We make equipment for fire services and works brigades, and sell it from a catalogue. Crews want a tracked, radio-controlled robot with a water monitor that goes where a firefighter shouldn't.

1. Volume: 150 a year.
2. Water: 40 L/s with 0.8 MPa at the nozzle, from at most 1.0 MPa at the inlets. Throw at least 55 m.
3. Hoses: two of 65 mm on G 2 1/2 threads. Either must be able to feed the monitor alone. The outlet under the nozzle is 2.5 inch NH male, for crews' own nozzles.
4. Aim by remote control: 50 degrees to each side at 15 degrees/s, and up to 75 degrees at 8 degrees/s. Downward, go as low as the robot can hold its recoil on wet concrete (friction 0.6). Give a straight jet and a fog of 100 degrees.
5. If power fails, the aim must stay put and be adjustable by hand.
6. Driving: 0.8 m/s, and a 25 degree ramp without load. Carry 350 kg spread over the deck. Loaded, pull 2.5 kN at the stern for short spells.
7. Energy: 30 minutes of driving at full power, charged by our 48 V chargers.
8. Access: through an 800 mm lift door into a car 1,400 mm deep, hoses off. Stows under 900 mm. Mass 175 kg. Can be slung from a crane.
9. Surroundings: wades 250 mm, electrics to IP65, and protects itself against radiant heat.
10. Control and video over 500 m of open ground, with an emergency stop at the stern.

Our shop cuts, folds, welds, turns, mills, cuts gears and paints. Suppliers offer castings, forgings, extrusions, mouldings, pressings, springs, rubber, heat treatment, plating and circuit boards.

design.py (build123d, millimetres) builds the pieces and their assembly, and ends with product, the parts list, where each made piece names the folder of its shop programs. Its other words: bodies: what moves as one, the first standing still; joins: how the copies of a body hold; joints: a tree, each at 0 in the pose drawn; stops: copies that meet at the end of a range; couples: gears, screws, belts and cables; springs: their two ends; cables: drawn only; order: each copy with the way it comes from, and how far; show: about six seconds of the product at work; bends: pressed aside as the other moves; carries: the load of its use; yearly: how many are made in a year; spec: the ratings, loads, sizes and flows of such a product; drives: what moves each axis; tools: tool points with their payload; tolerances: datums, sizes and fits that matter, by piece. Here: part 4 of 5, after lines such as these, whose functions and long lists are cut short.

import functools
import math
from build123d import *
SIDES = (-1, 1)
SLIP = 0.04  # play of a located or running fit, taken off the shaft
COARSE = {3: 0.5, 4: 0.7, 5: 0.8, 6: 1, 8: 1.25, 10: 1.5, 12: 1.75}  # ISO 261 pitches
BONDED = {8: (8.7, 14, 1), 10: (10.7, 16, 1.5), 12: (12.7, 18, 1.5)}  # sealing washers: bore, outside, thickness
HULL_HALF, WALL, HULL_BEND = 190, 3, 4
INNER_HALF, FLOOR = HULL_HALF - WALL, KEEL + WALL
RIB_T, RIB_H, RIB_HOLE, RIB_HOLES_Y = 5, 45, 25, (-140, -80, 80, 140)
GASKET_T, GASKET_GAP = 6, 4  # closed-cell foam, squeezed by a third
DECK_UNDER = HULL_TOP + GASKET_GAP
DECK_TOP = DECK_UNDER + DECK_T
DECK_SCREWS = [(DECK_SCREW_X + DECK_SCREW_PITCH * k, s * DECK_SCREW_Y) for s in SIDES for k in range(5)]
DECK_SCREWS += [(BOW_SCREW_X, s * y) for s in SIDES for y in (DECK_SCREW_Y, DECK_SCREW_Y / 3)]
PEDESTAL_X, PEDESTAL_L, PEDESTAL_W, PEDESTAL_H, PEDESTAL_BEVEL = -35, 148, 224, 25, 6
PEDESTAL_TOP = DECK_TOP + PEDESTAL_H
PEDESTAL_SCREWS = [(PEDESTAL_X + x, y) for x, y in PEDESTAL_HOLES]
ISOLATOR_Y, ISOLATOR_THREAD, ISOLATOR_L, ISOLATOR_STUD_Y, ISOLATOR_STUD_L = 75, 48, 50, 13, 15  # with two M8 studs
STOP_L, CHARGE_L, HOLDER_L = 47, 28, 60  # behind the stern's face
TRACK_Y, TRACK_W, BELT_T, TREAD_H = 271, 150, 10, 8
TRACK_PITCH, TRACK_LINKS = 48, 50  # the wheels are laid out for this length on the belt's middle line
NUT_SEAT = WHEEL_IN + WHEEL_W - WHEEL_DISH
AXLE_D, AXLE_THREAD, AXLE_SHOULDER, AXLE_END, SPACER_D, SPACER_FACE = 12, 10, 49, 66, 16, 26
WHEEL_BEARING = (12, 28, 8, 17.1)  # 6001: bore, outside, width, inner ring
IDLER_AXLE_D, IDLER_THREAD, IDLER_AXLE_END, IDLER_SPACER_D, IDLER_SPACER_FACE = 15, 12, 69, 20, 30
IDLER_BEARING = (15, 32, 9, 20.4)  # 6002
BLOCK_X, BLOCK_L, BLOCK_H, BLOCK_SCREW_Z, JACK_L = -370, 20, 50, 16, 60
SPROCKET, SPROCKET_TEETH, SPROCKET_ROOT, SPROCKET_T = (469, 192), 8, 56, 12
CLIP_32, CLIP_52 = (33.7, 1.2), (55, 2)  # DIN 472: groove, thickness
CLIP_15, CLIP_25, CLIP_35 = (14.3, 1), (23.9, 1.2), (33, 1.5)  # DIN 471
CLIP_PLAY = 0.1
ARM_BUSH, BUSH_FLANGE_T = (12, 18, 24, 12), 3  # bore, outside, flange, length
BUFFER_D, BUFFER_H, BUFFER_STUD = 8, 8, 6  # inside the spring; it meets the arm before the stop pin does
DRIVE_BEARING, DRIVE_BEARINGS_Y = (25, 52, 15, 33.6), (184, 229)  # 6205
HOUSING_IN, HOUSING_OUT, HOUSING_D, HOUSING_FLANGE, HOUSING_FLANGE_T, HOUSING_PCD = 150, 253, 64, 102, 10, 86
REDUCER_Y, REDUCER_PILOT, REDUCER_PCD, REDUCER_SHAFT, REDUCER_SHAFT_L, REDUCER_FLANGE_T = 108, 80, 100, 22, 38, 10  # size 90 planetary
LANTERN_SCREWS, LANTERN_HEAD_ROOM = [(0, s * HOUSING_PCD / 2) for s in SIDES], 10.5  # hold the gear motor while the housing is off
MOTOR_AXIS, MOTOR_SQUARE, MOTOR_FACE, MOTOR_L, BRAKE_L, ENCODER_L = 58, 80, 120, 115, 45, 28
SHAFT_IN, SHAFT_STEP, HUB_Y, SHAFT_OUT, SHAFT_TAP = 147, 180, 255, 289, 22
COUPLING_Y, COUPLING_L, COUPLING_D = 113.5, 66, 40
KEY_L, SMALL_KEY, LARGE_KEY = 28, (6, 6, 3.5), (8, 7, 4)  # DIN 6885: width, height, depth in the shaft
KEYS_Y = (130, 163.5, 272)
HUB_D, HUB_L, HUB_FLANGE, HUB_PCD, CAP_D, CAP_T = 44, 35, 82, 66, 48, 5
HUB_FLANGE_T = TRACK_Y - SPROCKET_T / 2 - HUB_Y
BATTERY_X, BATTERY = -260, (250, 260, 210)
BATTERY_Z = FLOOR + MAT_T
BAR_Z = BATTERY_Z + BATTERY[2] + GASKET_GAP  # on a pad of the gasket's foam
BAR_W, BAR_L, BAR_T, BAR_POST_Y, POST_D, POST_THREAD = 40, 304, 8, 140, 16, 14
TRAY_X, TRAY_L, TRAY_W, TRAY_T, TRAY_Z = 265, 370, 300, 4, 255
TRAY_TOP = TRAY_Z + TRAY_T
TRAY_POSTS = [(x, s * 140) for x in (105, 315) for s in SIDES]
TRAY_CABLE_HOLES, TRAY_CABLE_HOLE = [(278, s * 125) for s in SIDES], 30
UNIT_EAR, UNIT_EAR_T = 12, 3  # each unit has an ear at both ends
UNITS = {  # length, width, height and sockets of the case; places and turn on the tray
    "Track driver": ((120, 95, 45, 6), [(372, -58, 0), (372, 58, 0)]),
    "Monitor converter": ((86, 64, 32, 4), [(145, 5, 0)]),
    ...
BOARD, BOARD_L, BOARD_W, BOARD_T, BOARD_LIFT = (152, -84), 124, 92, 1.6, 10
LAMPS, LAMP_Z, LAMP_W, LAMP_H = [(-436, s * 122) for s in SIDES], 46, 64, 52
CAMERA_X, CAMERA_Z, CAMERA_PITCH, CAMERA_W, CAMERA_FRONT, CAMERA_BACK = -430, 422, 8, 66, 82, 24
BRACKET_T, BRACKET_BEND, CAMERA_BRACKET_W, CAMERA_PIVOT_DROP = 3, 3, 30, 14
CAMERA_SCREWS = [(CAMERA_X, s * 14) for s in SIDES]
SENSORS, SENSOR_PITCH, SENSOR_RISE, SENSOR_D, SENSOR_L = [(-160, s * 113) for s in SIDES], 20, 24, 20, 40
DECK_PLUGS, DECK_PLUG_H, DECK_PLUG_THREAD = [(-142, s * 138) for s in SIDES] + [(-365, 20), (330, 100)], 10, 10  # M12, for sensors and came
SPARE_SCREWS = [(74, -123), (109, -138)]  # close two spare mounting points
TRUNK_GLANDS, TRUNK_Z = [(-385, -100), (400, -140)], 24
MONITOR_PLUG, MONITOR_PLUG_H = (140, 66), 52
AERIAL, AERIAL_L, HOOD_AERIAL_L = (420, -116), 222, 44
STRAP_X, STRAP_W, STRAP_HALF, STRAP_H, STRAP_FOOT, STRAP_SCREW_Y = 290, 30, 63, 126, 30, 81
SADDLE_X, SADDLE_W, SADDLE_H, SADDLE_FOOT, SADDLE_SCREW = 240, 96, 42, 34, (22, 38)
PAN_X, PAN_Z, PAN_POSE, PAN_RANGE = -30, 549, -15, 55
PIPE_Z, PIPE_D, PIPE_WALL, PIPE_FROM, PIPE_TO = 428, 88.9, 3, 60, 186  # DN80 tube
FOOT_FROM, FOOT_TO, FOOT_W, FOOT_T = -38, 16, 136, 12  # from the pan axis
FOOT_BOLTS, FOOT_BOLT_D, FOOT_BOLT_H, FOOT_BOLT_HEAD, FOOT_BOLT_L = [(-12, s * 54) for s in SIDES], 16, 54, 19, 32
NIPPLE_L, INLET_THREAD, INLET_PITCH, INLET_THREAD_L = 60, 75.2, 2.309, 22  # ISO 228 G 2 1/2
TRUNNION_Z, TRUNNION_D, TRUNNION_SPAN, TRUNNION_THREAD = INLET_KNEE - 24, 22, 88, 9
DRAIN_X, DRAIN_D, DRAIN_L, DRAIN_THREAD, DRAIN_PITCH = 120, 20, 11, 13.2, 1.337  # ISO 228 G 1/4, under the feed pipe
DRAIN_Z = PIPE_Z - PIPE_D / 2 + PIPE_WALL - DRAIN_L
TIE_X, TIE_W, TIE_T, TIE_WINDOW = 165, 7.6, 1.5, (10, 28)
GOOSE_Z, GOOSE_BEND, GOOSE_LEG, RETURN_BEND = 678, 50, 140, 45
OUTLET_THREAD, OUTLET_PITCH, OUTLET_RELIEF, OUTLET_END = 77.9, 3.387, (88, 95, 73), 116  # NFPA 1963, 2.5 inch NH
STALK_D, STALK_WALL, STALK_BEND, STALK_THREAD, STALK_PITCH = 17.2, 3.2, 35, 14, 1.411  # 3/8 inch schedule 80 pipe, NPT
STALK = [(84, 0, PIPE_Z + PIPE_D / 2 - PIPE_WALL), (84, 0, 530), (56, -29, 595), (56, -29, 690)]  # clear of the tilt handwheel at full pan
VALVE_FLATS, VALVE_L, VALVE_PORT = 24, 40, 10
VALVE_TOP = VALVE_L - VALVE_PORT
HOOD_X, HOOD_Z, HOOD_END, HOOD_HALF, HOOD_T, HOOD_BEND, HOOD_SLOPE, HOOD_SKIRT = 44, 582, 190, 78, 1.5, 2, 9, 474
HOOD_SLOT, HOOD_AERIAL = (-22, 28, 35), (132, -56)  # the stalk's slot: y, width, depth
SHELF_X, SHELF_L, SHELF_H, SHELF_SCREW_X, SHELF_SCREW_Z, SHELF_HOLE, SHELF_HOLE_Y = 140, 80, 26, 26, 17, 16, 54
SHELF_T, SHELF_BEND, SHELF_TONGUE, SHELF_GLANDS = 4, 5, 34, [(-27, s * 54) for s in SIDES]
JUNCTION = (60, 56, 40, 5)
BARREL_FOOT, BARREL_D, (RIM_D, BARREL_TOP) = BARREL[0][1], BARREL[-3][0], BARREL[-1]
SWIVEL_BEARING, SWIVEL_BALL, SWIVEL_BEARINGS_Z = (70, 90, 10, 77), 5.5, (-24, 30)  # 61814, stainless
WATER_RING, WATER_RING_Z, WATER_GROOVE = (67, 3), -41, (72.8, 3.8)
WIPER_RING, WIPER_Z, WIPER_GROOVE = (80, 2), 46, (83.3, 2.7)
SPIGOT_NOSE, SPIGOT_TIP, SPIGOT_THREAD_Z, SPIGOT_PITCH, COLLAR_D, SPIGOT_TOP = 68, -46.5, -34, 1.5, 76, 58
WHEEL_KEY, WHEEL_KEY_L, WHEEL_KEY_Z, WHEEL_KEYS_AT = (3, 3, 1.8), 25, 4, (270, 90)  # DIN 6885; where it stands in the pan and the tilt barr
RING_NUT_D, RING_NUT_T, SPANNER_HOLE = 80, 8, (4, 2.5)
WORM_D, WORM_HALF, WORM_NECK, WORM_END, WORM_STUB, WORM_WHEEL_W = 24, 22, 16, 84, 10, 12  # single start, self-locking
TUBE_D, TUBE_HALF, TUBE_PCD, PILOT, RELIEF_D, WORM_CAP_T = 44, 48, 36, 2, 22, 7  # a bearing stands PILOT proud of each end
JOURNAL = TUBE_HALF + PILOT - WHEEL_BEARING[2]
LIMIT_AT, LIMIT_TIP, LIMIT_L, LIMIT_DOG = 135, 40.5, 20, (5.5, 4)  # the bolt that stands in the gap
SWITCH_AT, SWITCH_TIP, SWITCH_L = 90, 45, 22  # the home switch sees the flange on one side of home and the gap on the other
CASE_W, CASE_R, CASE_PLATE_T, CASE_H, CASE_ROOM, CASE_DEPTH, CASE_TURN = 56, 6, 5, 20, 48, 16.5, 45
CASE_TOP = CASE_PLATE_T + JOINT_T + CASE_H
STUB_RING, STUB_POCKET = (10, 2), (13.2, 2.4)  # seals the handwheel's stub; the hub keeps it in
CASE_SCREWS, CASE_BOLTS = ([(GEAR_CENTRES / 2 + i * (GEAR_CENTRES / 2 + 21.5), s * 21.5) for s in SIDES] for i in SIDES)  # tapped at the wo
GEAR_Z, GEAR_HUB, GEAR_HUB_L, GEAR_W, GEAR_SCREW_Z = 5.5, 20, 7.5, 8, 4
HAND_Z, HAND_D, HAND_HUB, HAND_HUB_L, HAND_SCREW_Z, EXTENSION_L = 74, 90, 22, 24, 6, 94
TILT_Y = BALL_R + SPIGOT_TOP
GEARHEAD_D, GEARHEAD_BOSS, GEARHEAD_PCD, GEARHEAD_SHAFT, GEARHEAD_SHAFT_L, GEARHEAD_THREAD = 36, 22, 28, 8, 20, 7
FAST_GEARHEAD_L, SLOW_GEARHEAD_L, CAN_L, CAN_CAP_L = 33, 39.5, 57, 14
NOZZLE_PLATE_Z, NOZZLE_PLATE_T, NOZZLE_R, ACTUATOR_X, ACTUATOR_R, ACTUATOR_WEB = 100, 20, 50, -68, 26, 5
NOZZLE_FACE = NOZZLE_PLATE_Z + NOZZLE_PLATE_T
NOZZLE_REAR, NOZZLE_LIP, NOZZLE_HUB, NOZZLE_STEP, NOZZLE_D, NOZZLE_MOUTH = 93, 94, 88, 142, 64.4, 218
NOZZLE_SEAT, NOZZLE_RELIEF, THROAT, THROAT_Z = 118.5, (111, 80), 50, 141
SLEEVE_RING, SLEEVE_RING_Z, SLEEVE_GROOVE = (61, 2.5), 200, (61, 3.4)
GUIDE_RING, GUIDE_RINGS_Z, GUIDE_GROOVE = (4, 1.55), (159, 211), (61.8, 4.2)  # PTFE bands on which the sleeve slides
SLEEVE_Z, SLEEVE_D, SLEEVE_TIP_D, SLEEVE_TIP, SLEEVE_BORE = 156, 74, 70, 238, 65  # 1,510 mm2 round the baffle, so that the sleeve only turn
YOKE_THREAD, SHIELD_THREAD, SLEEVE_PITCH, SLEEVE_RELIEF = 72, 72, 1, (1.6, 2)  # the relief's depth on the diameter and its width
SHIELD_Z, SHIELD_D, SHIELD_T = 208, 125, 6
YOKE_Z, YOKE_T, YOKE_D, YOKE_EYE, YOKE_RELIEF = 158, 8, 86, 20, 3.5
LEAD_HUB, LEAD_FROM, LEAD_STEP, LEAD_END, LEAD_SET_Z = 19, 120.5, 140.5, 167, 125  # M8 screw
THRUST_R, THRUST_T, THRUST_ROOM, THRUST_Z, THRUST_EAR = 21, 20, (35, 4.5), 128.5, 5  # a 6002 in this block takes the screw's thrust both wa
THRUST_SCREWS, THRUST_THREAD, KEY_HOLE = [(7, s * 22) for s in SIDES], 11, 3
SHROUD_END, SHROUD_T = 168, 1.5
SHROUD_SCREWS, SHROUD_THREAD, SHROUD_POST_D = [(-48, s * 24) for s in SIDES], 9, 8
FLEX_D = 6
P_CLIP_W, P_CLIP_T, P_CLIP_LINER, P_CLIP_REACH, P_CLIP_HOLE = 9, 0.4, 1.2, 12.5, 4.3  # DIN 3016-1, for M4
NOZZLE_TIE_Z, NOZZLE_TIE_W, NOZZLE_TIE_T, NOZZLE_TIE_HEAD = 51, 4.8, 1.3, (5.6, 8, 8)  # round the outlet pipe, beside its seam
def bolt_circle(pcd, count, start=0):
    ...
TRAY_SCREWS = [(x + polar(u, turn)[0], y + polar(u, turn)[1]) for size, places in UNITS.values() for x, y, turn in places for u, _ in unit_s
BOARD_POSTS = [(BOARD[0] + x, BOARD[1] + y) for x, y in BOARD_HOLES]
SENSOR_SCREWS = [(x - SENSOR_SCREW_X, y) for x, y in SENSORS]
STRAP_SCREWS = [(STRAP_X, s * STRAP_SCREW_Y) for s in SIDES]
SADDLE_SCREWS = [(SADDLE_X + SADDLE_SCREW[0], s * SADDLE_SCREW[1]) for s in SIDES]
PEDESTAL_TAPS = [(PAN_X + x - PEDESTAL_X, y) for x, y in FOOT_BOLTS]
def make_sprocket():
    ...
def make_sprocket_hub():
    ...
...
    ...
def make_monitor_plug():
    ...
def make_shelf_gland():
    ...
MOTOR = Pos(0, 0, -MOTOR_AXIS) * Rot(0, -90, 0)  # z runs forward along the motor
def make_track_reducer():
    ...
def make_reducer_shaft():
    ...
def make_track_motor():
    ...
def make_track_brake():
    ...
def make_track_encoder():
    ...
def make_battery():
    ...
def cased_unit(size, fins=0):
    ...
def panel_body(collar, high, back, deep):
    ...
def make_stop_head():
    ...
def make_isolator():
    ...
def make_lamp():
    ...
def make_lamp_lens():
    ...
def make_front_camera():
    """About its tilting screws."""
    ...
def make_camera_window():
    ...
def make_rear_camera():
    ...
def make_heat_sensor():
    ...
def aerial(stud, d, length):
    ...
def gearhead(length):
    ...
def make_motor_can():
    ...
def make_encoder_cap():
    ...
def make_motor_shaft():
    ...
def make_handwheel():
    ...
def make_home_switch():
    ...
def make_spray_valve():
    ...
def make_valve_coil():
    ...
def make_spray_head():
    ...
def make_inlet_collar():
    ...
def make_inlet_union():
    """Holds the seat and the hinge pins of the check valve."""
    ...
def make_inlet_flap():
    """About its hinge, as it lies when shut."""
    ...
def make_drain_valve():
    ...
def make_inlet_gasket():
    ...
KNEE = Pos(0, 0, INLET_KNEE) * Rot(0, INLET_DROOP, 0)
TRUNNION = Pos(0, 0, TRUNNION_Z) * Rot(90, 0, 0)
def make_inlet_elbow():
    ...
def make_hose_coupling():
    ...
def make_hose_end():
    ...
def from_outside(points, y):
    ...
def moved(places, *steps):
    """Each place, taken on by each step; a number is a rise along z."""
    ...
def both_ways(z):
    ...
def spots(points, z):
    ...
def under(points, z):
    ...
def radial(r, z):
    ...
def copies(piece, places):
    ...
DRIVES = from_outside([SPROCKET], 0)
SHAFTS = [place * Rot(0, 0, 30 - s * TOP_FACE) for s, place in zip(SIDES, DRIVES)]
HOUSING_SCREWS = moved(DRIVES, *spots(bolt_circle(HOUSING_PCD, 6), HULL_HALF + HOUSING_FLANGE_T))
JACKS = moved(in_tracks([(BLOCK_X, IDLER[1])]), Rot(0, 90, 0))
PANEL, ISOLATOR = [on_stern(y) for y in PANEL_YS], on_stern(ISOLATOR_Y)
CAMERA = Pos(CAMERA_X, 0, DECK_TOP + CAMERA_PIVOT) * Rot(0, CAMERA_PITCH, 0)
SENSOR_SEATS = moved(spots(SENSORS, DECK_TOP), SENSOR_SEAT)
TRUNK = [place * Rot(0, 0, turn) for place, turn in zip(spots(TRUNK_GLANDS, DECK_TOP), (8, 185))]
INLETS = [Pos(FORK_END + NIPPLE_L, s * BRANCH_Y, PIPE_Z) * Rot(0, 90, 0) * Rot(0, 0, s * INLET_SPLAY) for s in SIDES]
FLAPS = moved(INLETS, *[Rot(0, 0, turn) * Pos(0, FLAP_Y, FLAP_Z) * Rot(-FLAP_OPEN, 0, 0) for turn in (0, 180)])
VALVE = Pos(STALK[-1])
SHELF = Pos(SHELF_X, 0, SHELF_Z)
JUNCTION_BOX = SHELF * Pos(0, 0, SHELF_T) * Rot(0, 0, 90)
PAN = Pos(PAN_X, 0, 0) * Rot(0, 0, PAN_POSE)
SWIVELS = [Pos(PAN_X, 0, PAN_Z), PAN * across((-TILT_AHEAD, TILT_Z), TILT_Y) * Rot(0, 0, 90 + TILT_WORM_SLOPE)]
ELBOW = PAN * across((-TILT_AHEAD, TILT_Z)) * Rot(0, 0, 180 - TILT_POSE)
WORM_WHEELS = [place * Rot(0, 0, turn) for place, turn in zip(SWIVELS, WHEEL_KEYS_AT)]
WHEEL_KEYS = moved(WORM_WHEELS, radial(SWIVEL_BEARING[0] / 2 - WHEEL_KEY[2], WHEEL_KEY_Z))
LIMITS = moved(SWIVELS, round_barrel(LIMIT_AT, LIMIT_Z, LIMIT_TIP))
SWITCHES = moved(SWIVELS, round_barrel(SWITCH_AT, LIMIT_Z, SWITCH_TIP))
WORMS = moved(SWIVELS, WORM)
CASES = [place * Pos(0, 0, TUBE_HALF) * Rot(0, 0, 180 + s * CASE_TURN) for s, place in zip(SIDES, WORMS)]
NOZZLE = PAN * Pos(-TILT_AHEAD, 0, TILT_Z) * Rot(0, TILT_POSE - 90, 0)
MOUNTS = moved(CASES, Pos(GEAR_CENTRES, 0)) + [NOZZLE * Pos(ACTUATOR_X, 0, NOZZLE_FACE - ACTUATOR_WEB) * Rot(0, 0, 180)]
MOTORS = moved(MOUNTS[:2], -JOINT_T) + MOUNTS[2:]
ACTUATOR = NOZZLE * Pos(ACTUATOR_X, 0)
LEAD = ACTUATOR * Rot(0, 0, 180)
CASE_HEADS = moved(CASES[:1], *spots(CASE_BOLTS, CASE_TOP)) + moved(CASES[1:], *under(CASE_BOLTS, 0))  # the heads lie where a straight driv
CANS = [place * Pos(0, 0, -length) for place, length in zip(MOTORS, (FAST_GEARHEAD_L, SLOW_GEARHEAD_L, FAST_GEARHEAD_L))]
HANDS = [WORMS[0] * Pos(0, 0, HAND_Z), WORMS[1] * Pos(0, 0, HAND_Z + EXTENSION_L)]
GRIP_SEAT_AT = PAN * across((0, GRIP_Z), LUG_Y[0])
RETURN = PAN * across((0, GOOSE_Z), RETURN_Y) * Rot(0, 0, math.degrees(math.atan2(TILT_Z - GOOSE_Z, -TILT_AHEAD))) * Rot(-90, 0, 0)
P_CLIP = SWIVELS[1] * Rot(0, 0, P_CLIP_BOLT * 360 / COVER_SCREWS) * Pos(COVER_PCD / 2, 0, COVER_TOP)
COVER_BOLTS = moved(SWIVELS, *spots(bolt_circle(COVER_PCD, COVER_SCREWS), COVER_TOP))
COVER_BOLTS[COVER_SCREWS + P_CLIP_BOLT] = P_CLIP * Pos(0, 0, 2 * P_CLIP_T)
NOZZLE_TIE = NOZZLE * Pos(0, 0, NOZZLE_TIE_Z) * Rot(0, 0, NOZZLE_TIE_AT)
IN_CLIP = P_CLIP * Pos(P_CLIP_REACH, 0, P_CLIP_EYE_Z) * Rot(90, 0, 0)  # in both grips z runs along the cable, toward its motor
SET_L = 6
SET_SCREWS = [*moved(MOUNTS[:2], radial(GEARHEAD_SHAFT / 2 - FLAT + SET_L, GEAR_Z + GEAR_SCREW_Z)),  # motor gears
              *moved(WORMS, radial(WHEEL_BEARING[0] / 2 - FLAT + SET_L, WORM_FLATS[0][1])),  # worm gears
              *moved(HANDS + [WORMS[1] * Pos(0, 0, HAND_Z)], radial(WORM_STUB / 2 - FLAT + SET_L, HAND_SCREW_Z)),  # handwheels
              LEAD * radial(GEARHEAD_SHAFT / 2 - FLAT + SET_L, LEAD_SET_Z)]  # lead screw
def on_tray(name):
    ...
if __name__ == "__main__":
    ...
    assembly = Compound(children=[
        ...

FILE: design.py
        *copies(hex_nut(10, 5), moved(JACKS, BLOCK_L / 2)),  # Jack nut

        *copies(make_track_reducer(), moved(DRIVES, REDUCER_Y)),  # Track reducer
        *copies(make_reducer_shaft(), moved(SHAFTS, REDUCER_Y)),  # Reducer shaft
        *copies(make_track_motor(), moved(DRIVES, Pos(0, 0, REDUCER_Y) * MOTOR * Pos(0, 0, MOTOR_FACE))),  # Track motor
        *copies(make_track_brake(), moved(DRIVES, Pos(0, 0, REDUCER_Y) * MOTOR * Pos(0, 0, MOTOR_FACE + MOTOR_L))),  # Track brake
        *copies(make_track_encoder(), moved(DRIVES, Pos(0, 0, REDUCER_Y) * MOTOR * Pos(0, 0, MOTOR_FACE + MOTOR_L + BRAKE_L))),  # Track encoder
        *copies(make_reducer_flange(), moved(DRIVES, REDUCER_Y)),  # Reducer flange
        *copies(button_screw(5, 16), moved(DRIVES, *spots(LANTERN_SCREWS, INNER_HALF))),  # Flange screw
        *copies(cap_screw(6, 20), moved(DRIVES, *under(bolt_circle(REDUCER_PCD, 4, 45), REDUCER_Y - REDUCER_FLANGE_T))),  # Reducer screw

        *copies(make_coupling(), moved(SHAFTS, COUPLING_Y)),  # Coupling
        *copies(parallel_key(SMALL_KEY), moved(SHAFTS, *[radial(REDUCER_SHAFT / 2 - SMALL_KEY[2], y) for y in KEYS_Y[:2]])),  # Coupling key
        *copies(make_bearing_housing(), DRIVES),  # Bearing housing
        *copies(button_screw(8, 30), moved(HOUSING_SCREWS, BONDED[8][2])),  # Housing screw
        *copies(ring(*BONDED[8]), HOUSING_SCREWS + spots(LAMPS, DECK_TOP)),  # Screw seal
        *copies(outer_ring(DRIVE_BEARING), moved(DRIVES, *DRIVE_BEARINGS_Y)),  # Drive bearing outer
        *copies(inner_ring(DRIVE_BEARING), moved(DRIVES, *DRIVE_BEARINGS_Y)),  # Drive bearing inner
        *copies(make_bearing_spacer(), moved(DRIVES, DRIVE_BEARINGS_Y[0] + DRIVE_BEARING[2])),  # Bearing spacer
        *copies(circlip(CLIP_52, -4.7), moved(DRIVES, HOUSING_GROOVE + CLIP_PLAY)),  # Housing circlip
        *copies(circlip(CLIP_25, 3), moved(DRIVES, SHAFT_GROOVE + CLIP_PLAY)),  # Shaft circlip
        *copies(make_shaft_seal(), moved(DRIVES, FLIP * Pos(0, 0, -HOUSING_OUT))),  # Shaft seal
        *copies(make_sprocket_shaft(), SHAFTS),  # Sprocket shaft
        *copies(parallel_key(LARGE_KEY), moved(SHAFTS, radial(DRIVE_BEARING[0] / 2 - LARGE_KEY[2], KEYS_Y[2]))),  # Hub key
        *copies(make_sprocket_hub(), moved(SHAFTS, HUB_Y)),  # Sprocket hub
        *copies(make_sprocket(), moved(SHAFTS, Pos(0, 0, HUB_Y + HUB_FLANGE_T) * Rot(0, 0, -30))),  # Sprocket
        *copies(button_screw(8, 20), moved(SHAFTS, *spots(bolt_circle(HUB_PCD, 6, 30), TRACK_Y + SPROCKET_T / 2))),  # Sprocket screw
        *copies(make_hub_cap(), moved(SHAFTS, HUB_Y + HUB_L)),  # Hub cap
        *copies(hex_bolt(10, 25), moved(SHAFTS, HUB_Y + HUB_L + CAP_T)),  # Hub bolt

        Pos(BATTERY_X, 0, FLOOR) * make_battery_mat(),  # Battery mat-1
        Pos(BATTERY_X, 0, BATTERY_Z) * make_battery(),  # Battery-1
        Pos(BATTERY_X, 0, BAR_Z - GASKET_T) * make_battery_pad(),  # Battery pad-1
        Pos(BATTERY_X, 0, BAR_Z) * make_battery_bar(),  # Battery bar-1
        *copies(cap_screw(6, 20), [Pos(BATTERY_X, s * BAR_POST_Y, BAR_Z + BAR_T) for s in SIDES]),  # Battery screw
        Pos(0, 0, TRAY_Z) * make_tray(),  # Tray-1
        *copies(open_grommet(TRAY_CABLE_HOLE, TRAY_T), spots(TRAY_CABLE_HOLES, TRAY_Z)),  # Tray grommet
        *copies(button_screw(6, 16), spots(TRAY_POSTS, TRAY_TOP)),  # Tray screw
        *copies(cased_unit(UNITS["Track driver"][0], 8), on_tray("Track driver")),  # Track driver
        *copies(cased_unit(UNITS["Monitor converter"][0], 6), on_tray("Monitor converter")),  # Monitor converter
        *copies(cased_unit(UNITS["Camera converter"][0], 4), on_tray("Camera converter")),  # Camera converter
        *copies(cased_unit(UNITS["Radio"][0]), on_tray("Radio")),  # Radio
        *copies(cased_unit(UNITS["Contactor"][0]), on_tray("Contactor")),  # Contactor
        *copies(cased_unit(UNITS["Main fuse"][0]), on_tray("Main fuse")),  # Main fuse
        *copies(cased_unit(UNITS["Precharge resistor"][0]), on_tray("Precharge resistor")),  # Precharge resistor
        *copies(cap_screw(4, 8), spots(TRAY_SCREWS, TRAY_TOP + UNIT_EAR_T)),  # Unit screw
        *copies(ring(3.2, 6, BOARD_LIFT), spots(BOARD_POSTS, TRAY_TOP)),  # Board spacer
        Pos(*BOARD, TRAY_TOP + BOARD_LIFT) * make_control_board(),  # Control board-1
        *copies(cap_screw(3, 16), spots(BOARD_POSTS, TRAY_TOP + BOARD_LIFT + BOARD_T)),  # Board screw
        PANEL[0] * panel_body(29.5, 11, 21, STOP_L),  # Stop button-1
        PANEL[0] * make_stop_head(),  # Stop head-1
        PANEL[1] * panel_body(32, 16, 20, CHARGE_L),  # Charge socket-1
        PANEL[2] * panel_body(28, 14, 20, HOLDER_L),  # Charge fuse-1
        PANEL[3] * panel_body(28, 14, 20, HOLDER_L),  # Converter fuse-1
        ISOLATOR * make_isolator(),  # Isolator-1
        ISOLATOR * FLIP * Pos(0, 0, WALL) * Rot(0, 0, 30) * hexagon(55, 6, ISOLATOR_THREAD),  # Isolator nut-1
        *copies(hexagon(27, 5, 22), moved(PANEL, FLIP * Pos(0, 0, WALL))),  # Panel nut

        *copies(make_lamp(), spots(LAMPS, DECK_TOP + BONDED[8][2])),  # Lamp
        *copies(make_lamp_lens(), spots(LAMPS, DECK_TOP + BONDED[8][2])),  # Lamp lens
        *copies(lock_nut(8), under(LAMPS, DECK_UNDER)),  # Lamp nut
        Pos(CAMERA_X, 0, DECK_TOP) * make_camera_bracket(),  # Camera bracket-1
        CAMERA * make_front_camera(),  # Front camera-1
        CAMERA * Pos(8 - CAMERA_FRONT, 0, CAMERA_PIVOT_DROP) * Rot(0, -90, 0) * make_camera_window(),  # Camera window-1
        *copies(button_screw(5, 10), moved([CAMERA * Rot(90, 0, 0)], *both_ways(CAMERA_W / 2 + BRACKET_T))),  # Camera screw
        *copies(make_sensor_bracket(), spots(SENSORS, DECK_TOP)),  # Sensor bracket
        *copies(button_screw(6, 16), spots(CAMERA_SCREWS + SENSOR_SCREWS, DECK_TOP + BRACKET_T)),  # Bracket screw
        *copies(make_heat_sensor(), moved(SENSOR_SEATS, BRACKET_T)),  # Heat sensor
        *copies(hex_nut(8, 4), moved(SENSOR_SEATS, FLIP) + [Pos(STRAP_X, 0, DECK_TOP + STRAP_H - BRACKET_T) * FLIP, HOOD * Pos(*HOOD_AERIAL, -HOOD_T) * FLIP]),  # Thin nut
        *copies(button_screw(6, 12), spots(SPARE_SCREWS, DECK_TOP)),  # Spare screw
        *copies(make_deck_plug(), spots(DECK_PLUGS, DECK_TOP)),  # Deck plug
        *copies(hexagon(15, 3, 12), under(DECK_PLUGS, DECK_UNDER)),  # Deck nut
        *copies(make_elbow_gland(), TRUNK),  # Elbow gland
        *copies(hexagon(24, 4, 20), under(TRUNK_GLANDS, DECK_UNDER)),  # Gland nut
        Pos(*MONITOR_PLUG, DECK_TOP) * make_monitor_plug(),  # Monitor plug-1
        Pos(*MONITOR_PLUG, DECK_UNDER) * FLIP * hexagon(30, 4, 25),  # Plug nut-1
        Pos(*AERIAL, DECK_TOP) * ring(*BONDED[12]),  # Aerial seal-1
        Pos(*AERIAL, DECK_TOP + BONDED[12][2]) * aerial(12, 10, AERIAL_L),  # Aerial-1
        Pos(*AERIAL, DECK_UNDER) * FLIP * hex_nut(12, 6),  # Aerial nut-1
        Pos(STRAP_X, 0, DECK_TOP) * make_camera_strap(),  # Camera strap-1
        Pos(STRAP_X, 0, DECK_TOP + STRAP_H) * make_rear_camera(),  # Rear camera-1
        *copies(hex_bolt(6, 16), spots(SADDLE_SCREWS + STRAP_SCREWS, DECK_TOP + BRACKET_T)),  # Saddle bolt

        Pos(PAN_X, 0, PIPE_Z) * make_base_elbow(),  # Base elbow-1
        *copies(make_foot_bolt(), [Pos(PAN_X + x, y, PEDESTAL_TOP + FOOT_T) for x, y in FOOT_BOLTS]),  # Foot bolt
        Pos(0, 0, PIPE_Z) * make_feed_pipe(),  # Feed pipe-1
        Pos(DRAIN_X, 0, DRAIN_Z) * make_drain_boss(),  # Drain boss-1
        Pos(DRAIN_X, 0, DRAIN_Z) * FLIP * make_drain_valve(),  # Drain valve-1
        Pos(TIE_X, 0, PIPE_Z) * Rot(0, 90, 0) * make_pipe_tie(),  # Pipe tie-1
        Pos(0, 0, PIPE_Z) * make_y_piece(),  # Y piece-1
        Pos(SADDLE_X, 0, DECK_TOP) * make_pipe_saddle(),  # Pipe saddle-1
        *copies(make_inlet_nipple(), moved(INLETS, -NIPPLE_L)),  # Inlet nipple
        *copies(make_inlet_collar(), INLETS),  # Inlet collar
        *copies(make_inlet_union(), INLETS),  # Inlet union
        *copies(make_inlet_flap(), FLAPS),  # Inlet flap
        *copies(make_inlet_gasket(), INLETS),  # Inlet gasket
        *copies(make_inlet_elbow(), INLETS),  # Inlet elbow
        *copies(hex_bolt(6, TRUNNION_THREAD - 2), moved(moved(INLETS, TRUNNION), *both_ways(TRUNNION_SPAN / 2))),  # Trunnion bolt
        *copies(make_hose_coupling(), moved(INLETS, KNEE)),  # Hose coupling
        *copies(make_hose_end(), moved(INLETS, KNEE)),  # Hose end
        make_spray_stalk(),  # Spray stalk-1
        VALVE * make_spray_valve(),  # Spray valve-1
        VALVE * make_valve_coil(),  # Valve coil-1
        VALVE * make_spray_head(),  # Spray head-1
        SHELF * make_hood_shelf(),  # Hood shelf-1
        SHELF * Pos(0, SHELF_HOLE_Y) * open_grommet(SHELF_HOLE, SHELF_T),  # Shelf grommet-1
        *copies(make_shelf_gland(), moved([SHELF], *spots(SHELF_GLANDS, SHELF_T))),  # Shelf gland
        *copies(hexagon(15, 3, 12), moved([SHELF], *under(SHELF_GLANDS, 0))),  # Shelf nut
        JUNCTION_BOX * cased_unit(JUNCTION),  # Junction box-1
        *copies(cap_screw(4, 8), moved([SHELF], *spots(JUNCTION_SCREWS, SHELF_T + UNIT_EAR_T))),  # Junction screw
        HOOD * make_hood(),  # Hood-1
        *copies(button_screw(4, 6), from_outside(HOOD_SCREWS, HOOD_HALF)),  # Hood screw
        HOOD * Pos(HOOD_AERIAL) * aerial(8, 8, HOOD_AERIAL_L),  # Hood aerial-1

        *copies(make_swivel_housing(), SWIVELS),  # Swivel housing
        *copies(o_ring(WATER_RING), moved(SWIVELS, WATER_RING_Z)),  # Water ring
        *copies(make_cover_gasket(), moved(SWIVELS, BARREL_TOP)),  # Cover gasket
        *copies(make_swivel_cover(), SWIVELS),  # Swivel cover
        *copies(o_ring(WIPER_RING), moved(SWIVELS, WIPER_Z)),  # Wiper ring
        *copies(hex_bolt(4, 12), COVER_BOLTS),  # Cover bolt
        P_CLIP * make_cable_clip(),  # Cable clip-1
        IN_CLIP * ring(FLEX_D, FLEX_D + 2 * P_CLIP_LINER, P_CLIP_W, -P_CLIP_W / 2),  # Clip liner-1
        *copies(swivel_ring(outer=True), moved(SWIVELS, *SWIVEL_BEARINGS_Z)),  # Swivel bearing outer
        *copies(swivel_ring(outer=False), moved(SWIVELS, *SWIVEL_BEARINGS_Z)),  # Swivel bearing inner
        *copies(parallel_key(WHEEL_KEY, WHEEL_KEY_L), WHEEL_KEYS),  # Wheel key
        *copies(make_worm_wheel(), WORM_WHEELS),  # Worm wheel
        *copies(make_ring_nut(), moved(SWIVELS, SWIVEL_BEARINGS_Z[0])),  # Ring nut
        *copies(make_home_switch(), SWITCHES),  # Home switch
        *copies(make_limit_bolt(), LIMITS),  # Limit bolt
        *copies(hex_nut(8, 4), moved(SWIVELS, LIMIT_PORT[0])),  # Limit nut
        *copies(make_grease_nipple(), moved(SWIVELS, NIPPLE_PORT[0])),  # Grease nipple
        *copies(hex_bolt(5, 8), moved(SWIVELS, FLUSH_PORT[0])),  # Flush plug
        *copies(make_worm(), WORMS),  # Worm
        *copies(outer_ring(WHEEL_BEARING), moved(WORMS, *both_ways(JOURNAL))),  # Worm bearing outer
        *copies(inner_ring(WHEEL_BEARING), moved(WORMS, *both_ways(JOURNAL))),  # Worm bearing inner
        *copies(make_tube_gasket(), moved(WORMS, *both_ways(TUBE_END))),  # Tube gasket
        *copies(make_worm_cap(), moved(WORMS, FLIP * Pos(0, 0, TUBE_HALF))),  # Worm cap
        *copies(cap_screw(4, 14), moved(moved(WORMS, FLIP), *spots(bolt_circle(TUBE_PCD, 4, 45), TUBE_HALF + WORM_CAP_T))),  # Cap screw
        *copies(make_gear_plate(), CASES),  # Gear plate
        *copies(cap_screw(4, 12), moved(CASES, *spots(bolt_circle(TUBE_PCD, 4), CASE_PLATE_T))),  # Plate screw
        *copies(make_worm_gear(), moved(WORMS, TUBE_HALF + GEAR_Z)),  # Worm gear
        *copies(make_motor_gear(), moved(MOUNTS[:2], GEAR_Z)),  # Motor gear
        *copies(make_case_gasket(), moved(CASES, CASE_PLATE_T)),  # Case gasket
        *copies(make_gear_cover(), moved(CASES, CASE_TOP - CASE_H)),  # Gear cover
        *copies(o_ring(STUB_RING), moved(CASES, CASE_TOP - STUB_POCKET[1] / 2)),  # Stub ring
        *copies(hex_bolt(4, 25), moved(CASES, *spots(CASE_SCREWS, CASE_TOP))),  # Case bolt
        *copies(hex_bolt(4, 30), CASE_HEADS),  # Through bolt
        *copies(hex_nut(4, 3.2), moved(CASE_HEADS, FLIP * Pos(0, 0, CASE_TOP))),  # Case nut
        *copies(make_motor_gasket(), MOTORS[:2]),  # Motor gasket
        MOTORS[0] * gearhead(FAST_GEARHEAD_L),  # Pan gearhead-1
        CANS[0] * make_motor_can(),  # Pan motor-1
        CANS[0] * Pos(0, 0, -CAN_L) * make_encoder_cap(),  # Pan encoder-1
        MOTORS[0] * make_motor_shaft(),  # Pan motor shaft-1
        MOTORS[1] * gearhead(SLOW_GEARHEAD_L),  # Tilt gearhead-1
        CANS[1] * make_motor_can(),  # Tilt motor-1
        CANS[1] * Pos(0, 0, -CAN_L) * make_encoder_cap(),  # Tilt encoder-1
        MOTORS[1] * make_motor_shaft(),  # Tilt motor shaft-1
        MOTORS[2] * gearhead(FAST_GEARHEAD_L),  # Pattern gearhead-1
        CANS[2] * make_motor_can(),  # Pattern motor-1
        CANS[2] * Pos(0, 0, -CAN_L) * make_encoder_cap(),  # Pattern encoder-1
        MOTORS[2] * make_motor_shaft(),  # Pattern motor shaft-1
        *copies(cap_screw(3, 10), moved(MOUNTS, *spots(bolt_circle(GEARHEAD_PCD, 4, 45), CASE_PLATE_T))),  # Motor screw
        *copies(set_screw(4, SET_L), SET_SCREWS),  # Set screw
        HANDS[0] * make_handwheel(),  # Pan handwheel-1
        HANDS[1] * make_handwheel(),  # Tilt handwheel-1
        WORMS[1] * Pos(0, 0, HAND_Z) * make_handwheel_shaft(),  # Handwheel shaft-1
        PAN * Pos(0, 0, GOOSE_Z) * make_gooseneck(),  # Gooseneck-1
        GRIP_SEAT_AT * make_lifting_grip(),  # Lifting grip-1
        GRIP_SEAT_AT * Pos(0, 0, GRIP_CLIP_Z) * circlip(CLIP_25, 3),  # Grip circlip-1
        RETURN * make_return_bend(),  # Return bend-1

        ELBOW * make_outlet_elbow(),  # Outlet elbow-1
        ELBOW * BALL_DRAIN * button_screw(5, 6),  # Drain screw-1
        NOZZLE * make_outlet_pipe(),  # Outlet pipe-1
        NOZZLE_TIE * make_nozzle_tie(),  # Nozzle tie-1
        NOZZLE * Pos(0, 0, OUTLET_END - 0.25) * make_nozzle_gasket(),  # Nozzle gasket-1
        NOZZLE * make_nozzle_barrel(),  # Nozzle barrel-1
        NOZZLE * Pos(0, 0, NOZZLE_SEAT) * make_spider(),  # Spider-1
        NOZZLE * make_baffle(),  # Baffle-1
        NOZZLE * Pos(0, 0, NOZZLE_SEAT) * FLIP * lock_nut(8),  # Baffle nut-1
        NOZZLE * Pos(0, 0, SLEEVE_RING_Z) * o_ring(SLEEVE_RING),  # Sleeve ring-1
        *copies(make_guide_ring(), moved([NOZZLE * Pos(0, 0, CLIP_PLAY)], *GUIDE_RINGS_Z)),  # Guide ring
        NOZZLE * Pos(0, 0, NOZZLE_PLATE_Z) * make_nozzle_plate(),  # Nozzle plate-1
        *copies(set_screw(6, SET_L), moved([NOZZLE * Pos(0, 0, NOZZLE_PLATE_Z + NOZZLE_PLATE_T / 2) * Rot(90, 0, 0)], *both_ways((NOZZLE_HUB - SLIP) / 2 + SET_L))),  # Plate set screw
        LEAD * make_lead_screw(),  # Lead screw-1
        ACTUATOR * Pos(0, 0, NOZZLE_FACE) * make_thrust_block(),  # Thrust block-1
        ACTUATOR * Pos(0, 0, THRUST_Z) * outer_ring(IDLER_BEARING),  # Thrust bearing outer-1
        ACTUATOR * Pos(0, 0, THRUST_Z) * inner_ring(IDLER_BEARING),  # Thrust bearing inner-1
        ACTUATOR * Pos(0, 0, THRUST_GROOVE + CLIP_PLAY) * circlip(CLIP_32, -3.1),  # Block circlip-1
        ACTUATOR * Pos(0, 0, THRUST_TOP) * circlip(CLIP_15, 2.2),  # Screw circlip-1

        *copies(cap_screw(4, 30), moved([ACTUATOR], *spots(THRUST_SCREWS, NOZZLE_FACE + THRUST_T))),  # Block screw
        NOZZLE * make_pattern_sleeve(),  # Pattern sleeve-1
        NOZZLE * Pos(0, 0, YOKE_Z) * make_yoke(),  # Yoke-1
        NOZZLE * Pos(0, 0, SHIELD_Z) * make_spray_shield(),  # Spray shield-1
        *copies(make_shroud_post(), moved([NOZZLE], *spots(SHROUD_SCREWS, NOZZLE_FACE))),  # Shroud post
        NOZZLE * Pos(0, 0, NOZZLE_FACE) * make_shroud_band(),  # Shroud band-1
        NOZZLE * Pos(0, 0, SHROUD_END) * make_shroud_front(),  # Shroud front-1
        *copies(cap_screw(4, 55), moved([NOZZLE], *spots(SHROUD_SCREWS, SHROUD_END + SHROUD_T))),  # Shroud screw
    ])


# ---------------------------------------------------------------- The product
RED, BLACK, INOX, ZINC = "#c81e28 paint", "#202022 paint", "stainless steel", "zinc steel"
DARK, BRIGHT = "#38363a anodised aluminium", "clear anodised aluminium"
S235, S355, C45, V2A, ALU, BRONZE = "mild steel S235", "structural steel S355", "steel C45", "stainless steel 304", "aluminium 6061-T6", "phosphor bronze"
LEFT, FORWARD, AFT, ABOVE, BELOW = [0, -1, 0], [-1, 0, 0], [1, 0, 0], [0, 0, 1], [0, 0, -1]
HAND = ("left", "right")


def at(place, *offset):
    return [round(v, 3) for v in (place * Pos(*offset) if offset else place).position]


def way(place, *local):
    return [round(v, 6) for v in (place * Pos(*(local or (0, 0, 1)))).position - place.position]


def nth(name, k, each=1):
    """The copies of the k-th set (from 0), with so many in each."""
    return [f"{name}-{k * each + i + 1}" for i in range(each)]


def sets(k, *names):
    return [copy for name in names for copy in (nth(name[0], k, name[1]) if isinstance(name, tuple) else nth(name, k))]


def thread(male, d, start, end, pitch=None, xy=(0, 0)):
    start, end = ([*xy, z] if isinstance(z, (int, float)) else list(z) for z in (start, end))
    return {"male": male, "d": d, "pitch": pitch or COARSE[d], "from": start, "to": end}


def made(material, finish, *threads):
    return {"material": material, "finish": finish, **({"threads": list(threads)} if threads else {})}


def bought(name, finish=INOX, material=None, grams=None, *threads, **more):
    words = {"material": material, "grams": grams, "threads": list(threads)}
    return {"bought": name, "finish": finish, **{k: v for k, v in words.items() if v}, **more}


GEARHEAD_THREADS = [thread(False, 3, 0, -GEARHEAD_THREAD, xy=p) for p in bolt_circle(GEARHEAD_PCD, 4, 45)]
PANEL_THREAD = thread(True, 22, 0, -WALL - 8, 1.5)
TRACK_DRIVE = "brushless servo gear motor 48 V 1 kW 3000 rpm with right-angle planetary gearbox 20:1, 24 V fail-safe brake 5 N m and encoder, IP65"
SWIVEL_INLET = "swivel hose inlet G2 1/2 with twin-flap check valve and 65 mm coupling, 20 degrees, 16 bar"
LAMP_NAME, CAMERA_NAME = "LED work lamp 24 V 18 W, IP67", "camera 720p 12 V 4 W, IP66"
VALVE_NAME, STOP_NAME = "2/2 solenoid valve for water 24 V 8 W, 16 bar, 3/8 NPT", "one-piece mushroom stop switch, latching, 2 NC, 60 V 10 A, IP67"
RING_61814 = "thin section bearing 70 x 90 x 10, stainless, sealed, 12.4 kN"
FLANGED_6001 = "flanged ball bearing 12 x 28 x 8, flange 30.5 x 1.5, stainless, with two lip seals, 5.1 kN"
BONDED_NAME = "bonded seal M{0}, {1} x {2} x {3}, nitrile, 400 bar"
BUSH_NAME = "flanged sintered bush {0} x {1} x {3}, flange {2} x 3"
P_CLIP_NAME = f"P-clip {FLEX_D} mm, band {P_CLIP_W} wide, rubber-lined stainless steel, M4"


def gear_motor(axis, rpm, torque, head_grams, can):
    name = f"planetary gear motor 36 mm, 24 V, {rpm} rpm, {torque} N m, encoder, IP65"
    return {f"{axis} gearhead": bought(name, BLACK, "steel", head_grams, *GEARHEAD_THREADS), f"{axis} motor": bought(name, can, "steel", 215),
            f"{axis} encoder": bought(name, "aluminium", "aluminium", 20), f"{axis} motor shaft": bought(name, "steel", C45, 11)}


MADE = {
    **dict.fromkeys(("Hull belly", "Hull side", "Drive doubler", "Tow bar", "Hull rim", "Rim boss", "Lifting boss", "Hull rib", "Hull stay", "Frame boss",
                     "Battery post", "Tray post", "Battery bar"), made(S235, BLACK)),
    **dict.fromkeys(("Deck gasket", "Battery pad"), made("foam", "black rubber")),  # closed-cell EPDM
    "Battery mat": made("rubber EPDM", "black rubber"),
    **dict.fromkeys(("Deck", "Deck boss", "Camera bracket", "Sensor bracket", "Camera strap"), made(S235, RED)),
    **dict.fromkeys(("Inner plate", "Outer plate"), made(S355, BLACK)),
    "Arm": made("aluminium 7075-T6", DARK),
    "Stop pin": made("alloy steel 42CrMo4", ZINC),
    **dict.fromkeys(("Frame spacer", "Spring seat", "Axle spacer", "Idler spacer", "Idler carrier", "Tension block", "Bearing spacer",
                     "Hub spacer", "Roller spacer", "Carrier spacer", "Tension plunger"), made(C45, ZINC)),
    "Coupling": made(C45, "blackened steel"),
    "Pivot sleeve": made("stainless steel 420", "ground steel"),
    "Sprocket shaft": made(C45, ZINC),
    **{f"{name} axle": made(C45, ZINC, *[thread(True, d, s * end, s * (NUT_SEAT + 1)) for s in SIDES])
       for name, d, end in (("Road", AXLE_THREAD, AXLE_END), ("Idler", IDLER_THREAD, IDLER_AXLE_END))},
    "Sprocket": made("alloy steel 42CrMo4", BLACK),
    "Sprocket hub": made(C45, BLACK),
    **dict.fromkeys(("Road wheel", "Wheel hub", "Ramp wheel", "Return roller", "Idler", "Hub cap", "Bearing housing", "Reducer flange"), made(ALU, DARK)),
    **dict.fromkeys(("Base elbow", "Feed pipe", "Y piece", "Pipe saddle", "Inlet nipple", "Swivel housing", "Swivel cover", "Return bend"), made(V2A, RED)),
    **{name: made(V2A, RED, thread(True, SWIVEL_BEARING[0], SPIGOT_THREAD_Z - rise, SWIVEL_BEARINGS_Z[0] + 1 - rise, SPIGOT_PITCH))
       for name, rise in (("Gooseneck", NECK_RISE), ("Outlet elbow", TILT_Y))},
    "Drain boss": made(V2A, RED, thread(False, DRAIN_THREAD, 0, DRAIN_L, DRAIN_PITCH)),
    **dict.fromkeys(("Cover gasket", "Tube gasket", "Case gasket", "Motor gasket"), made("card", "dark grey card")),  # oil-proof fibre jointing
    **dict.fromkeys(("Worm cap", "Gear plate", "Gear cover"), made(ALU, RED)),
    **dict.fromkeys(("Hood shelf", "Hood", "Handwheel shaft", "Spider", "Baffle", "Shroud band", "Shroud front"), made(V2A, INOX)),
    "Lifting grip": made(ALU, BRIGHT),
    "Pattern sleeve": made(ALU, BRIGHT, thread(True, YOKE_THREAD, SLEEVE_Z, YOKE_Z + YOKE_T - SLEEVE_RELIEF[1], SLEEVE_PITCH),
                           thread(True, SHIELD_THREAD, SHIELD_Z + SHIELD_T + 1, SHIELD_Z + SLEEVE_RELIEF[1], SLEEVE_PITCH)),
    "Spray shield": made(ALU, BRIGHT, thread(False, SHIELD_THREAD, 0, SHIELD_T, SLEEVE_PITCH)),
    **dict.fromkeys(("Worm gear", "Motor gear", "Worm"), made("alloy steel 42CrMo4", "blackened steel")),
    **dict.fromkeys(("Spring", "Tension spring"), made("spring steel", "#2c2c30 zinc flake steel")),
    "Tray": made("aluminium 5052-H32", "aluminium"),
    "Control board": made("FR4", "green plastic"),
    "Pedestal": made(ALU, RED, *[thread(False, 10, PEDESTAL_H, 0, xy=p) for p in PEDESTAL_TAPS]),
    "Spray stalk": made(V2A, INOX, thread(True, STALK_D, STALK[-1][2], STALK[-1][2] - STALK_THREAD, STALK_PITCH, xy=STALK[-1][:2])),
    "Foot bolt": made(V2A, INOX, thread(True, 10, -FOOT_BOLT_L, -6)),
    "Ring nut": made(BRONZE, "bronze", thread(False, SWIVEL_BEARING[0], -RING_NUT_T, 0, SPIGOT_PITCH)),
    "Worm wheel": made(BRONZE, "bronze"),
    "Outlet pipe": made(V2A, RED, thread(True, OUTLET_THREAD, OUTLET_END, OUTLET_RELIEF[1], OUTLET_PITCH)),
    "Nozzle barrel": made(ALU, DARK, thread(False, OUTLET_THREAD, NOZZLE_REAR, NOZZLE_RELIEF[0], OUTLET_PITCH)),
    "Nozzle plate": made(ALU, "#1c1c1e anodised aluminium"),
    "Thrust block": made(ALU, DARK),
    "Shroud post": made(V2A, INOX),
    "Lead screw": made(V2A, INOX, thread(True, 8, LEAD_END, LEAD_STEP + 2.5)),
    "Yoke": made(BRONZE, "bronze", thread(False, 8, 0, YOKE_T, xy=(ACTUATOR_X, 0)), thread(False, YOKE_THREAD, 0, YOKE_T - YOKE_RELIEF, SLEEVE_PITCH)),
}
STANDARD = {
    "Deck screw": "ISO7380 M6x12", "Pedestal screw": "ISO4762 M6x35", "Frame nut": "ISO4032 M8", "Mounting screw": "ISO7380 M10x50",
    "Jack screw": f"ISO4017 M10x{JACK_L}", "Jack nut": "ISO4035 M10", "Reducer screw": "ISO4762 M6x20", "Housing screw": "ISO7380 M8x30",
    "Sprocket screw": "ISO7380 M8x20", "Hub bolt": "ISO4017 M10x25", "Battery screw": "ISO4762 M6x20", "Tray screw": "ISO7380 M6x16",
    "Unit screw": "ISO4762 M4x8", "Board screw": "ISO4762 M3x16", "Lamp nut": "ISO7040 M8", "Camera screw": "ISO7380 M5x10",
    "Bracket screw": "ISO7380 M6x16", "Thin nut": "ISO4035 M8", "Aerial nut": "ISO4035 M12", "Saddle bolt": "ISO4017 M6x16",
    "Junction screw": "ISO4762 M4x8", "Hood screw": "ISO7380 M4x6", "Cover bolt": "ISO4017 M4x12", "Cap screw": "ISO4762 M4x14",
    "Plate screw": "ISO4762 M4x12", "Case bolt": "ISO4017 M4x25", "Motor screw": "ISO4762 M3x10", "Set screw": "ISO4026 M4x6",
    "Wheel nut": "ISO7040 M10", "Wheel washer": "ISO7089 M10", "Roller nut": "ISO7040 M10", "Roller washer": "ISO7089 M10",
    "Baffle nut": "ISO7040 M8", "Plate set screw": "ISO4026 M6x6", "Shroud screw": "ISO4762 M4x55", "Flange screw": "ISO7380 M5x16",
    "Through bolt": "ISO4017 M4x30", "Case nut": "ISO4032 M4", "Limit nut": "ISO4035 M8", "Flush plug": "ISO4017 M5x8", "Drain screw": "ISO7380 M5x6",
    "Block screw": "ISO4762 M4x30", "Spare screw": "ISO7380 M6x12",
    **{f"{name} bearing {half}": f"BEARING {size}" for name, size in (("Wheel", 6001), ("Worm", 6001), ("Idler", 6002), ("Thrust", 6002), ("Drive", 6205)) for half in ("inner", "outer")},
}
BOUGHT = {
    **{name: bought(size) for name, size in STANDARD.items()},
    "Frame screw": bought("ISO7380 M8x45", "#5a564e zinc flake steel"),
    "Water ring": bought("ORING 67x3", "black rubber", "rubber NBR"),
    "Wiper ring": bought("ORING 80x2", "black rubber", "rubber NBR"),
    "Sleeve ring": bought("ORING 61x2.5", "black rubber", "rubber NBR"),
    "Pivot ring": bought("ORING 24x4", "black rubber", "rubber NBR"),
    "Stub ring": bought("ORING 10x2", "black rubber", "rubber NBR"),
    **{f"{name} seal": bought(BONDED_NAME.format(d, *BONDED[d]), ZINC, "steel", grams) for name, d, grams in (("Screw", 8, 0.5), ("Eye", 10, 1), ("Aerial", 12, 1))},
    "Nozzle gasket": bought("hose swivel gasket 2.5 inch NH, 3 thick", "black rubber", "rubber EPDM", 5),
    "Track": bought(f"rubber track {TRACK_W} x {TRACK_PITCH} x {TRACK_LINKS} links, flame-retardant, with steel cords and drive bars", "#303032 rubber", "rubber", 11200),
    "Lifting ring": bought("folding lifting ring M10, 230 kg, stainless A2", INOX, V2A, 120, thread(True, 10, 0, -14)),
    "Eye bolt": bought("eye bolt DIN580 M10, 230 kg, stainless A2", INOX, V2A, 93, thread(True, 10, 0, -17)),
    "Arm bush": bought(BUSH_NAME.format(*ARM_BUSH), "bronze", "sintered bronze", 15),
    "Roller bearing outer": bought(FLANGED_6001, "ground steel", "stainless steel 420", 16),
    "Roller bearing inner": bought(FLANGED_6001, "ground steel", "stainless steel 420", 7),
    "Buffer": bought("polyurethane stop buffer 8 x 8 with M3 stud", "black rubber", "rubber", 1, thread(True, 3, 0, -BUFFER_STUD)),
    "Idler nut": bought("ISO7040 M12", "#5a564e zinc flake steel"),
    "Idler washer": bought("ISO7089 M12", "#5a564e zinc flake steel"),
    **{f"{name} circlip": bought(size, "blackened steel", "spring steel", grams, flexible=True) for name, size, grams in (
        ("Wheel", "shaft circlip DIN 471 35 x 1.5", 4), ("Housing", "bore circlip DIN 472 52 x 2", 9), ("Shaft", "shaft circlip DIN 471 25 x 1.2", 2))},
    "Block circlip": bought("bore circlip DIN 472 32 x 1.2, stainless", INOX, "stainless spring steel 301", 2, flexible=True),
    "Screw circlip": bought("shaft circlip DIN 471 15 x 1, stainless", INOX, "stainless spring steel 301", 0.7, flexible=True),
    "Limit bolt": bought("set screw with dog point ISO 4028 M8 x 20, stainless A2", INOX, V2A, 6, thread(True, 8, LIMIT_DOG[1] + 1, LIMIT_L)),
    **dict.fromkeys(("Grease nipple", "Pivot nipple"), bought("stainless lubricating nipple M6 x 1 with cone head", INOX, V2A, 3, thread(True, 6, 0, -5.5))),
    "Guide ring": bought("split piston guide ring 65 x 4 x 1.55, filled PTFE", "brown plastic", "PTFE", 3, flexible=True),
    "Pipe tie": bought("cable tie 7.6 x 370, weatherproof", "black plastic", "PA6", 5, flexible=True),
    "Nozzle tie": bought(f"cable tie {NOZZLE_TIE_W} x 370, weatherproof, 220 N", "black plastic", "PA6", 2.5, flexible=True),
    "Cable clip": bought(P_CLIP_NAME, INOX, V2A, 1.5),
    "Clip liner": bought(P_CLIP_NAME, "black rubber", "rubber EPDM", 0.3),
    "Drain valve": bought("automatic ball drip valve G1/4, shuts above 0.5 bar, 16 bar", "brass", "brass", 22, thread(True, DRAIN_THREAD, 0, -9, DRAIN_PITCH)),
    "Grip circlip": bought("shaft circlip DIN 471 25 x 1.2", "zinc flake steel", "spring steel", 2, flexible=True),
    "Track reducer": bought(TRACK_DRIVE, "aluminium", "steel", 4700),
    "Reducer shaft": bought(TRACK_DRIVE, "steel", "steel", 200),
    "Track motor": bought(TRACK_DRIVE, BLACK, "steel", 3000),
    "Track brake": bought(TRACK_DRIVE, ZINC, "steel", 800),
    "Track encoder": bought(TRACK_DRIVE, "black plastic", "PA6", 120),
    "Coupling key": bought("parallel key DIN6885 A 6 x 6 x 28, steel C45", "steel", C45, 8),
    "Hub key": bought("parallel key DIN6885 A 8 x 7 x 28, steel C45", "steel", C45, 11),
    "Wheel key": bought("parallel key DIN6885 A 3 x 3 x 25, stainless A4", INOX, "stainless steel 316", 1.7),
    "Shaft seal": bought("rotary shaft seal 30 x 47 x 7, type AS, nbr", "black rubber", "rubber NBR", 16),
    "Battery": bought("LiFePO4 battery 48 V 36 Ah, 100 A, in a steel case with protection board and thermistor", "#2a4a80 paint", "steel", 17000),
    "Track driver": bought("brushless servo driver 48 V, 25 A, 40 A peak, with safe torque off, brake output and RS485", DARK, "aluminium", 650),
    "Monitor converter": bought("DC-DC converter 48 V to 24 V 10 A", "aluminium", "aluminium", 300),
    "Camera converter": bought("DC-DC converter 48 V to 12 V 3 A", "aluminium", "aluminium", 100),
    "Radio": bought("video and data radio 12 V 8 W, 600 m", "grey paint", "aluminium", 150),
    "Contactor": bought("DC contactor 100 A, coil 24 V 3 W", "black plastic", "PBT-GF30 V0", 230),
    "Main fuse": bought("ANL fuse 100 A 80 V in its holder", "#b06020 plastic", "PBT-GF30 V0", 150),
    **{f"{name} fuse": bought(f"panel fuse holder for 10 x 38, IP67, with a fuse of {amps} A 250 V DC", "black plastic", "PBT-GF30 V0", 40, PANEL_THREAD)
       for name, amps in (("Charge", 20), ("Converter", 10))},
    "Precharge resistor": bought("wirewound resistor 47 ohm 50 W in an aluminium case", "#c8a040 anodised aluminium", "aluminium", 30),
    "Board spacer": bought("spacer sleeve 3.2 x 6 x 10, aluminium", "aluminium", "aluminium", 0.6),
    "Stop button": bought(STOP_NAME, "yellow plastic", "PA6", 42, PANEL_THREAD),
    "Stop head": bought(STOP_NAME, "red plastic", "PA6", 14),
    "Charge socket": bought("charging socket 2 pins 60 V 20 A with cap, IP67", "black plastic", "PA6", 35, PANEL_THREAD),
    "Isolator": bought("battery isolator switch 48 V 100 A, M8 studs, IP67", "red plastic", "PA6", 190, thread(True, ISOLATOR_THREAD, 0, -WALL - 10, 1.5)),
    "Isolator nut": bought("panel nut M48 x 1.5", "black plastic", "PA6", 6, thread(False, ISOLATOR_THREAD, 0, 6, 1.5)),
    "Panel nut": bought("panel nut M22 x 1.5", "nickel-plated", "brass", 9, thread(False, 22, 0, 5, 1.5)),
    "Lamp": bought(LAMP_NAME, BLACK, "aluminium", 260, thread(True, 8, 0, -14)),
    "Lamp lens": bought(LAMP_NAME, "#e4eaee plastic", "PC", 8),
    "Front camera": bought(CAMERA_NAME, "white paint", "aluminium", 420, *[thread(False, 5, (0, s * CAMERA_W / 2, 0), (0, s * (CAMERA_W / 2 - 10), 0)) for s in SIDES]),
    "Camera window": bought(CAMERA_NAME, "chrome", "glass", 25),
    "Rear camera": bought("rear camera 720p 12 V 4 W, IP66", BLACK, "aluminium", 240, thread(True, 8, 0, -10)),
    "Heat sensor": bought("infrared temperature sensor 24 V 0.5 W, 4 to 20 mA", INOX, V2A, 70, thread(True, 8, 0, -BRACKET_T - 7)),
    "Deck plug": bought("bulkhead plug M12 x 1.5, keyed, 4 pins, 4 A, IP68", "black plastic", "PA6", 8, thread(True, 12, 0, -DECK_PLUG_THREAD, 1.5)),
    **{f"{name} grommet": bought(f"open grommet, hole {hole}, panel {t}", "black rubber", "rubber EPDM", grams)
       for name, hole, t, grams in (("Rib", RIB_HOLE, RIB_T, 2), ("Tray", TRAY_CABLE_HOLE, TRAY_T, 2), ("Shelf", SHELF_HOLE, SHELF_T, 1))},
    "Elbow gland": bought("angled bulkhead plug M20 x 1.5, keyed, 7 pins, 10 A, for 13 mm conduit, IP68", "nickel-plated", "brass", 85, thread(True, 20, 0, -12, 1.5)),
    "Monitor plug": bought("bulkhead plug M25 x 1.5, keyed, 24 pins, 5 A, with one coaxial contact, IP68", "nickel-plated", "brass", 120, thread(True, 25, 0, -12, 1.5)),
    "Plug nut": bought("gland locknut M25 x 1.5", "nickel-plated", "brass", 8, thread(False, 25, 0, 4, 1.5)),
    "Shelf gland": bought("GLAND M12", "grey plastic"),
    **dict.fromkeys(("Shelf nut", "Deck nut"), bought("gland locknut M12 x 1.5", "nickel-plated", "brass", 2, thread(False, 12, 0, 3, 1.5))),
    "Gland nut": bought("gland locknut M20 x 1.5", "nickel-plated", "brass", 5, thread(False, 20, 0, 4, 1.5)),
    "Aerial": bought("whip aerial 433 MHz with M12 stud", "black plastic", "PVC", 45, thread(True, 12, 0, -12)),
    "Hood aerial": bought("stub aerial 2.4 GHz with M8 stud", "black plastic", "PVC", 12, thread(True, 8, 0, -12)),
    "Inlet collar": bought(SWIVEL_INLET, BLACK, "aluminium", 75, thread(False, INLET_THREAD, 0, 16, INLET_PITCH)),
    "Inlet union": bought(SWIVEL_INLET, "aluminium", "aluminium", 220),
    "Inlet flap": bought(SWIVEL_INLET, INOX, V2A, 28),
    "Inlet gasket": bought(SWIVEL_INLET, "black rubber", "rubber EPDM", 4),
    "Inlet elbow": bought(SWIVEL_INLET, BLACK, "aluminium", 480,
                          *[thread(False, 6, at(TRUNNION * face), at(TRUNNION * face, 0, 0, -TRUNNION_THREAD)) for face in both_ways(TRUNNION_SPAN / 2)]),
    "Trunnion bolt": bought(SWIVEL_INLET, INOX, V2A, 4, thread(True, 6, 0, 2 - TRUNNION_THREAD)),
    "Hose coupling": bought(SWIVEL_INLET, "aluminium", "aluminium", 450, thread(False, INLET_THREAD, 108, 92, INLET_PITCH)),
    "Hose end": bought("fire hose 65 mm, its coupled end with the guard sleeve", "#d83a32 plastic", "PVC", 400, thread(True, INLET_THREAD, 92, 108, INLET_PITCH)),
    "Spray valve": bought(VALVE_NAME, "brass", "brass", 130, thread(False, STALK_D, -VALVE_PORT, 0, STALK_PITCH), thread(False, STALK_D, VALVE_TOP, VALVE_TOP - VALVE_PORT, STALK_PITCH)),
    "Valve coil": bought(VALVE_NAME, "black plastic", "PA6-GF30", 70),
    "Spray head": bought("angled full-cone spray nozzle 3/8 NPT, 15 L/min", INOX, V2A, 150, thread(True, STALK_D, VALVE_TOP - VALVE_PORT + 1, VALVE_TOP, STALK_PITCH)),
    "Junction box": bought("junction box with terminals, IP66", "grey plastic", "PC", 110),
    "Swivel bearing outer": bought(RING_61814, "ground steel", "stainless steel 420", 80),
    "Swivel bearing inner": bought(RING_61814, "ground steel", "stainless steel 420", 55),
    "Home switch": bought("short inductive proximity switch M8 x 1, 24 V, NPN, 2 mm on all metals, with its nut", INOX, V2A, 14, thread(True, 8, 0, BARREL_D / 2 - SWITCH_TIP, 1)),
    **{f"{axis} handwheel": bought("spoked handwheel 90, bore 10", colour, "aluminium", 110, thread(False, 4, (HAND_HUB / 2, 0, HAND_SCREW_Z), (WORM_STUB / 2, 0, HAND_SCREW_Z)))
       for axis, colour in (("Pan", BLACK), ("Tilt", RED))},
    **gear_motor("Pan", 200, 0.9, 152, ZINC), **gear_motor("Tilt", 110, 1.5, 182, ZINC), **gear_motor("Pattern", 300, 0.6, 152, BLACK),
}

bodies, joints, couples, stops, springs, bends, drives, joins, order = {"hull": ["Hull belly-1"]}, [], [], [], [], [], [], [], []


def joint(name, on, place, copy_names, kind="hinge", travel=None, flip=1, **more):
    bodies[name] = copy_names
    joints.append({"name": name, "type": kind, "on": on, "moves": name, "at": at(place), "axis": way(place, 0, 0, flip), **({"range": list(travel)} if travel else {}), **more})


def join(how, first, others):
    joins.extend([first, other, how] for other in others)


def put(names, side=None, travel=30, **more):
    return {"put": names if isinstance(names, list) else [names], **({"from": side, "travel": travel} if side else {}), **more}


def aside(name, steps, side=None, travel=30, **more):
    return [{"group": name, "steps": steps}, put("@" + name, side, travel, **more)]


def back(direction):
    return [-v for v in direction]


def from_both(names, side, travel):
    """Copies that come in pairs, the first from this side and the second from the other."""
    return [put(names[::2], side, travel), put(names[1::2], back(side), travel)]


def bearing(name, k, side, travel):
    return put(sets(k, f"{name} bearing outer", f"{name} bearing inner"), side, travel)


# Every screw, nut and fine thread that has no nylon insert is set in medium thread locker; pipe threads get sealant.
# The hull is welded tight, leak-tested, then coated as one.
order += [put("Hull belly-1"), put("Tow bar-1", FORWARD), put("Drive doubler-1", LEFT), put("Drive doubler-2", back(LEFT)),
          put("Hull side-1", LEFT), put("Hull side-2", back(LEFT)), put(nth("Battery post", 0, 2) + nth("Tray post", 0, 4), ABOVE, 260),
          put("Hull rib-3", ABOVE, 260), put(nth("Hull rib", 0, 2), ABOVE, 60), put(nth("Frame boss", 0, 4), LEFT), put(nth("Frame boss", 1, 4), back(LEFT)),
          put(nth("Hull stay", 0, 8), ABOVE, 250)]
rim_bosses = nth("Rim boss", 0, len(DECK_SCREWS + PEDESTAL_SCREWS)) + nth("Lifting boss", 0, 4)
order += aside("rim", [put("Hull rim-1"), put(rim_bosses, BELOW, 12)], ABOVE) + [put(nth("Eye seal", 0, 2), AFT, 5), put(nth("Eye bolt", 1, 2), AFT, 20)]
join("weld", "Hull rim-1", rim_bosses)
join("weld", "Hull belly-1", ["Hull rim-1", "Tow bar-1"] + sets(0, ("Drive doubler", 2), ("Battery post", 2), ("Tray post", 4)))
for k in range(2):
    join("weld", f"Hull side-{k + 1}", ["Hull belly-1", "Hull rim-1"] + nth("Hull rib", 0, 3) + sets(k, "Drive doubler", ("Frame boss", 4), ("Hull stay", 4)))
    join("weld", f"Drive doubler-{k + 1}", ["Tow bar-1"])
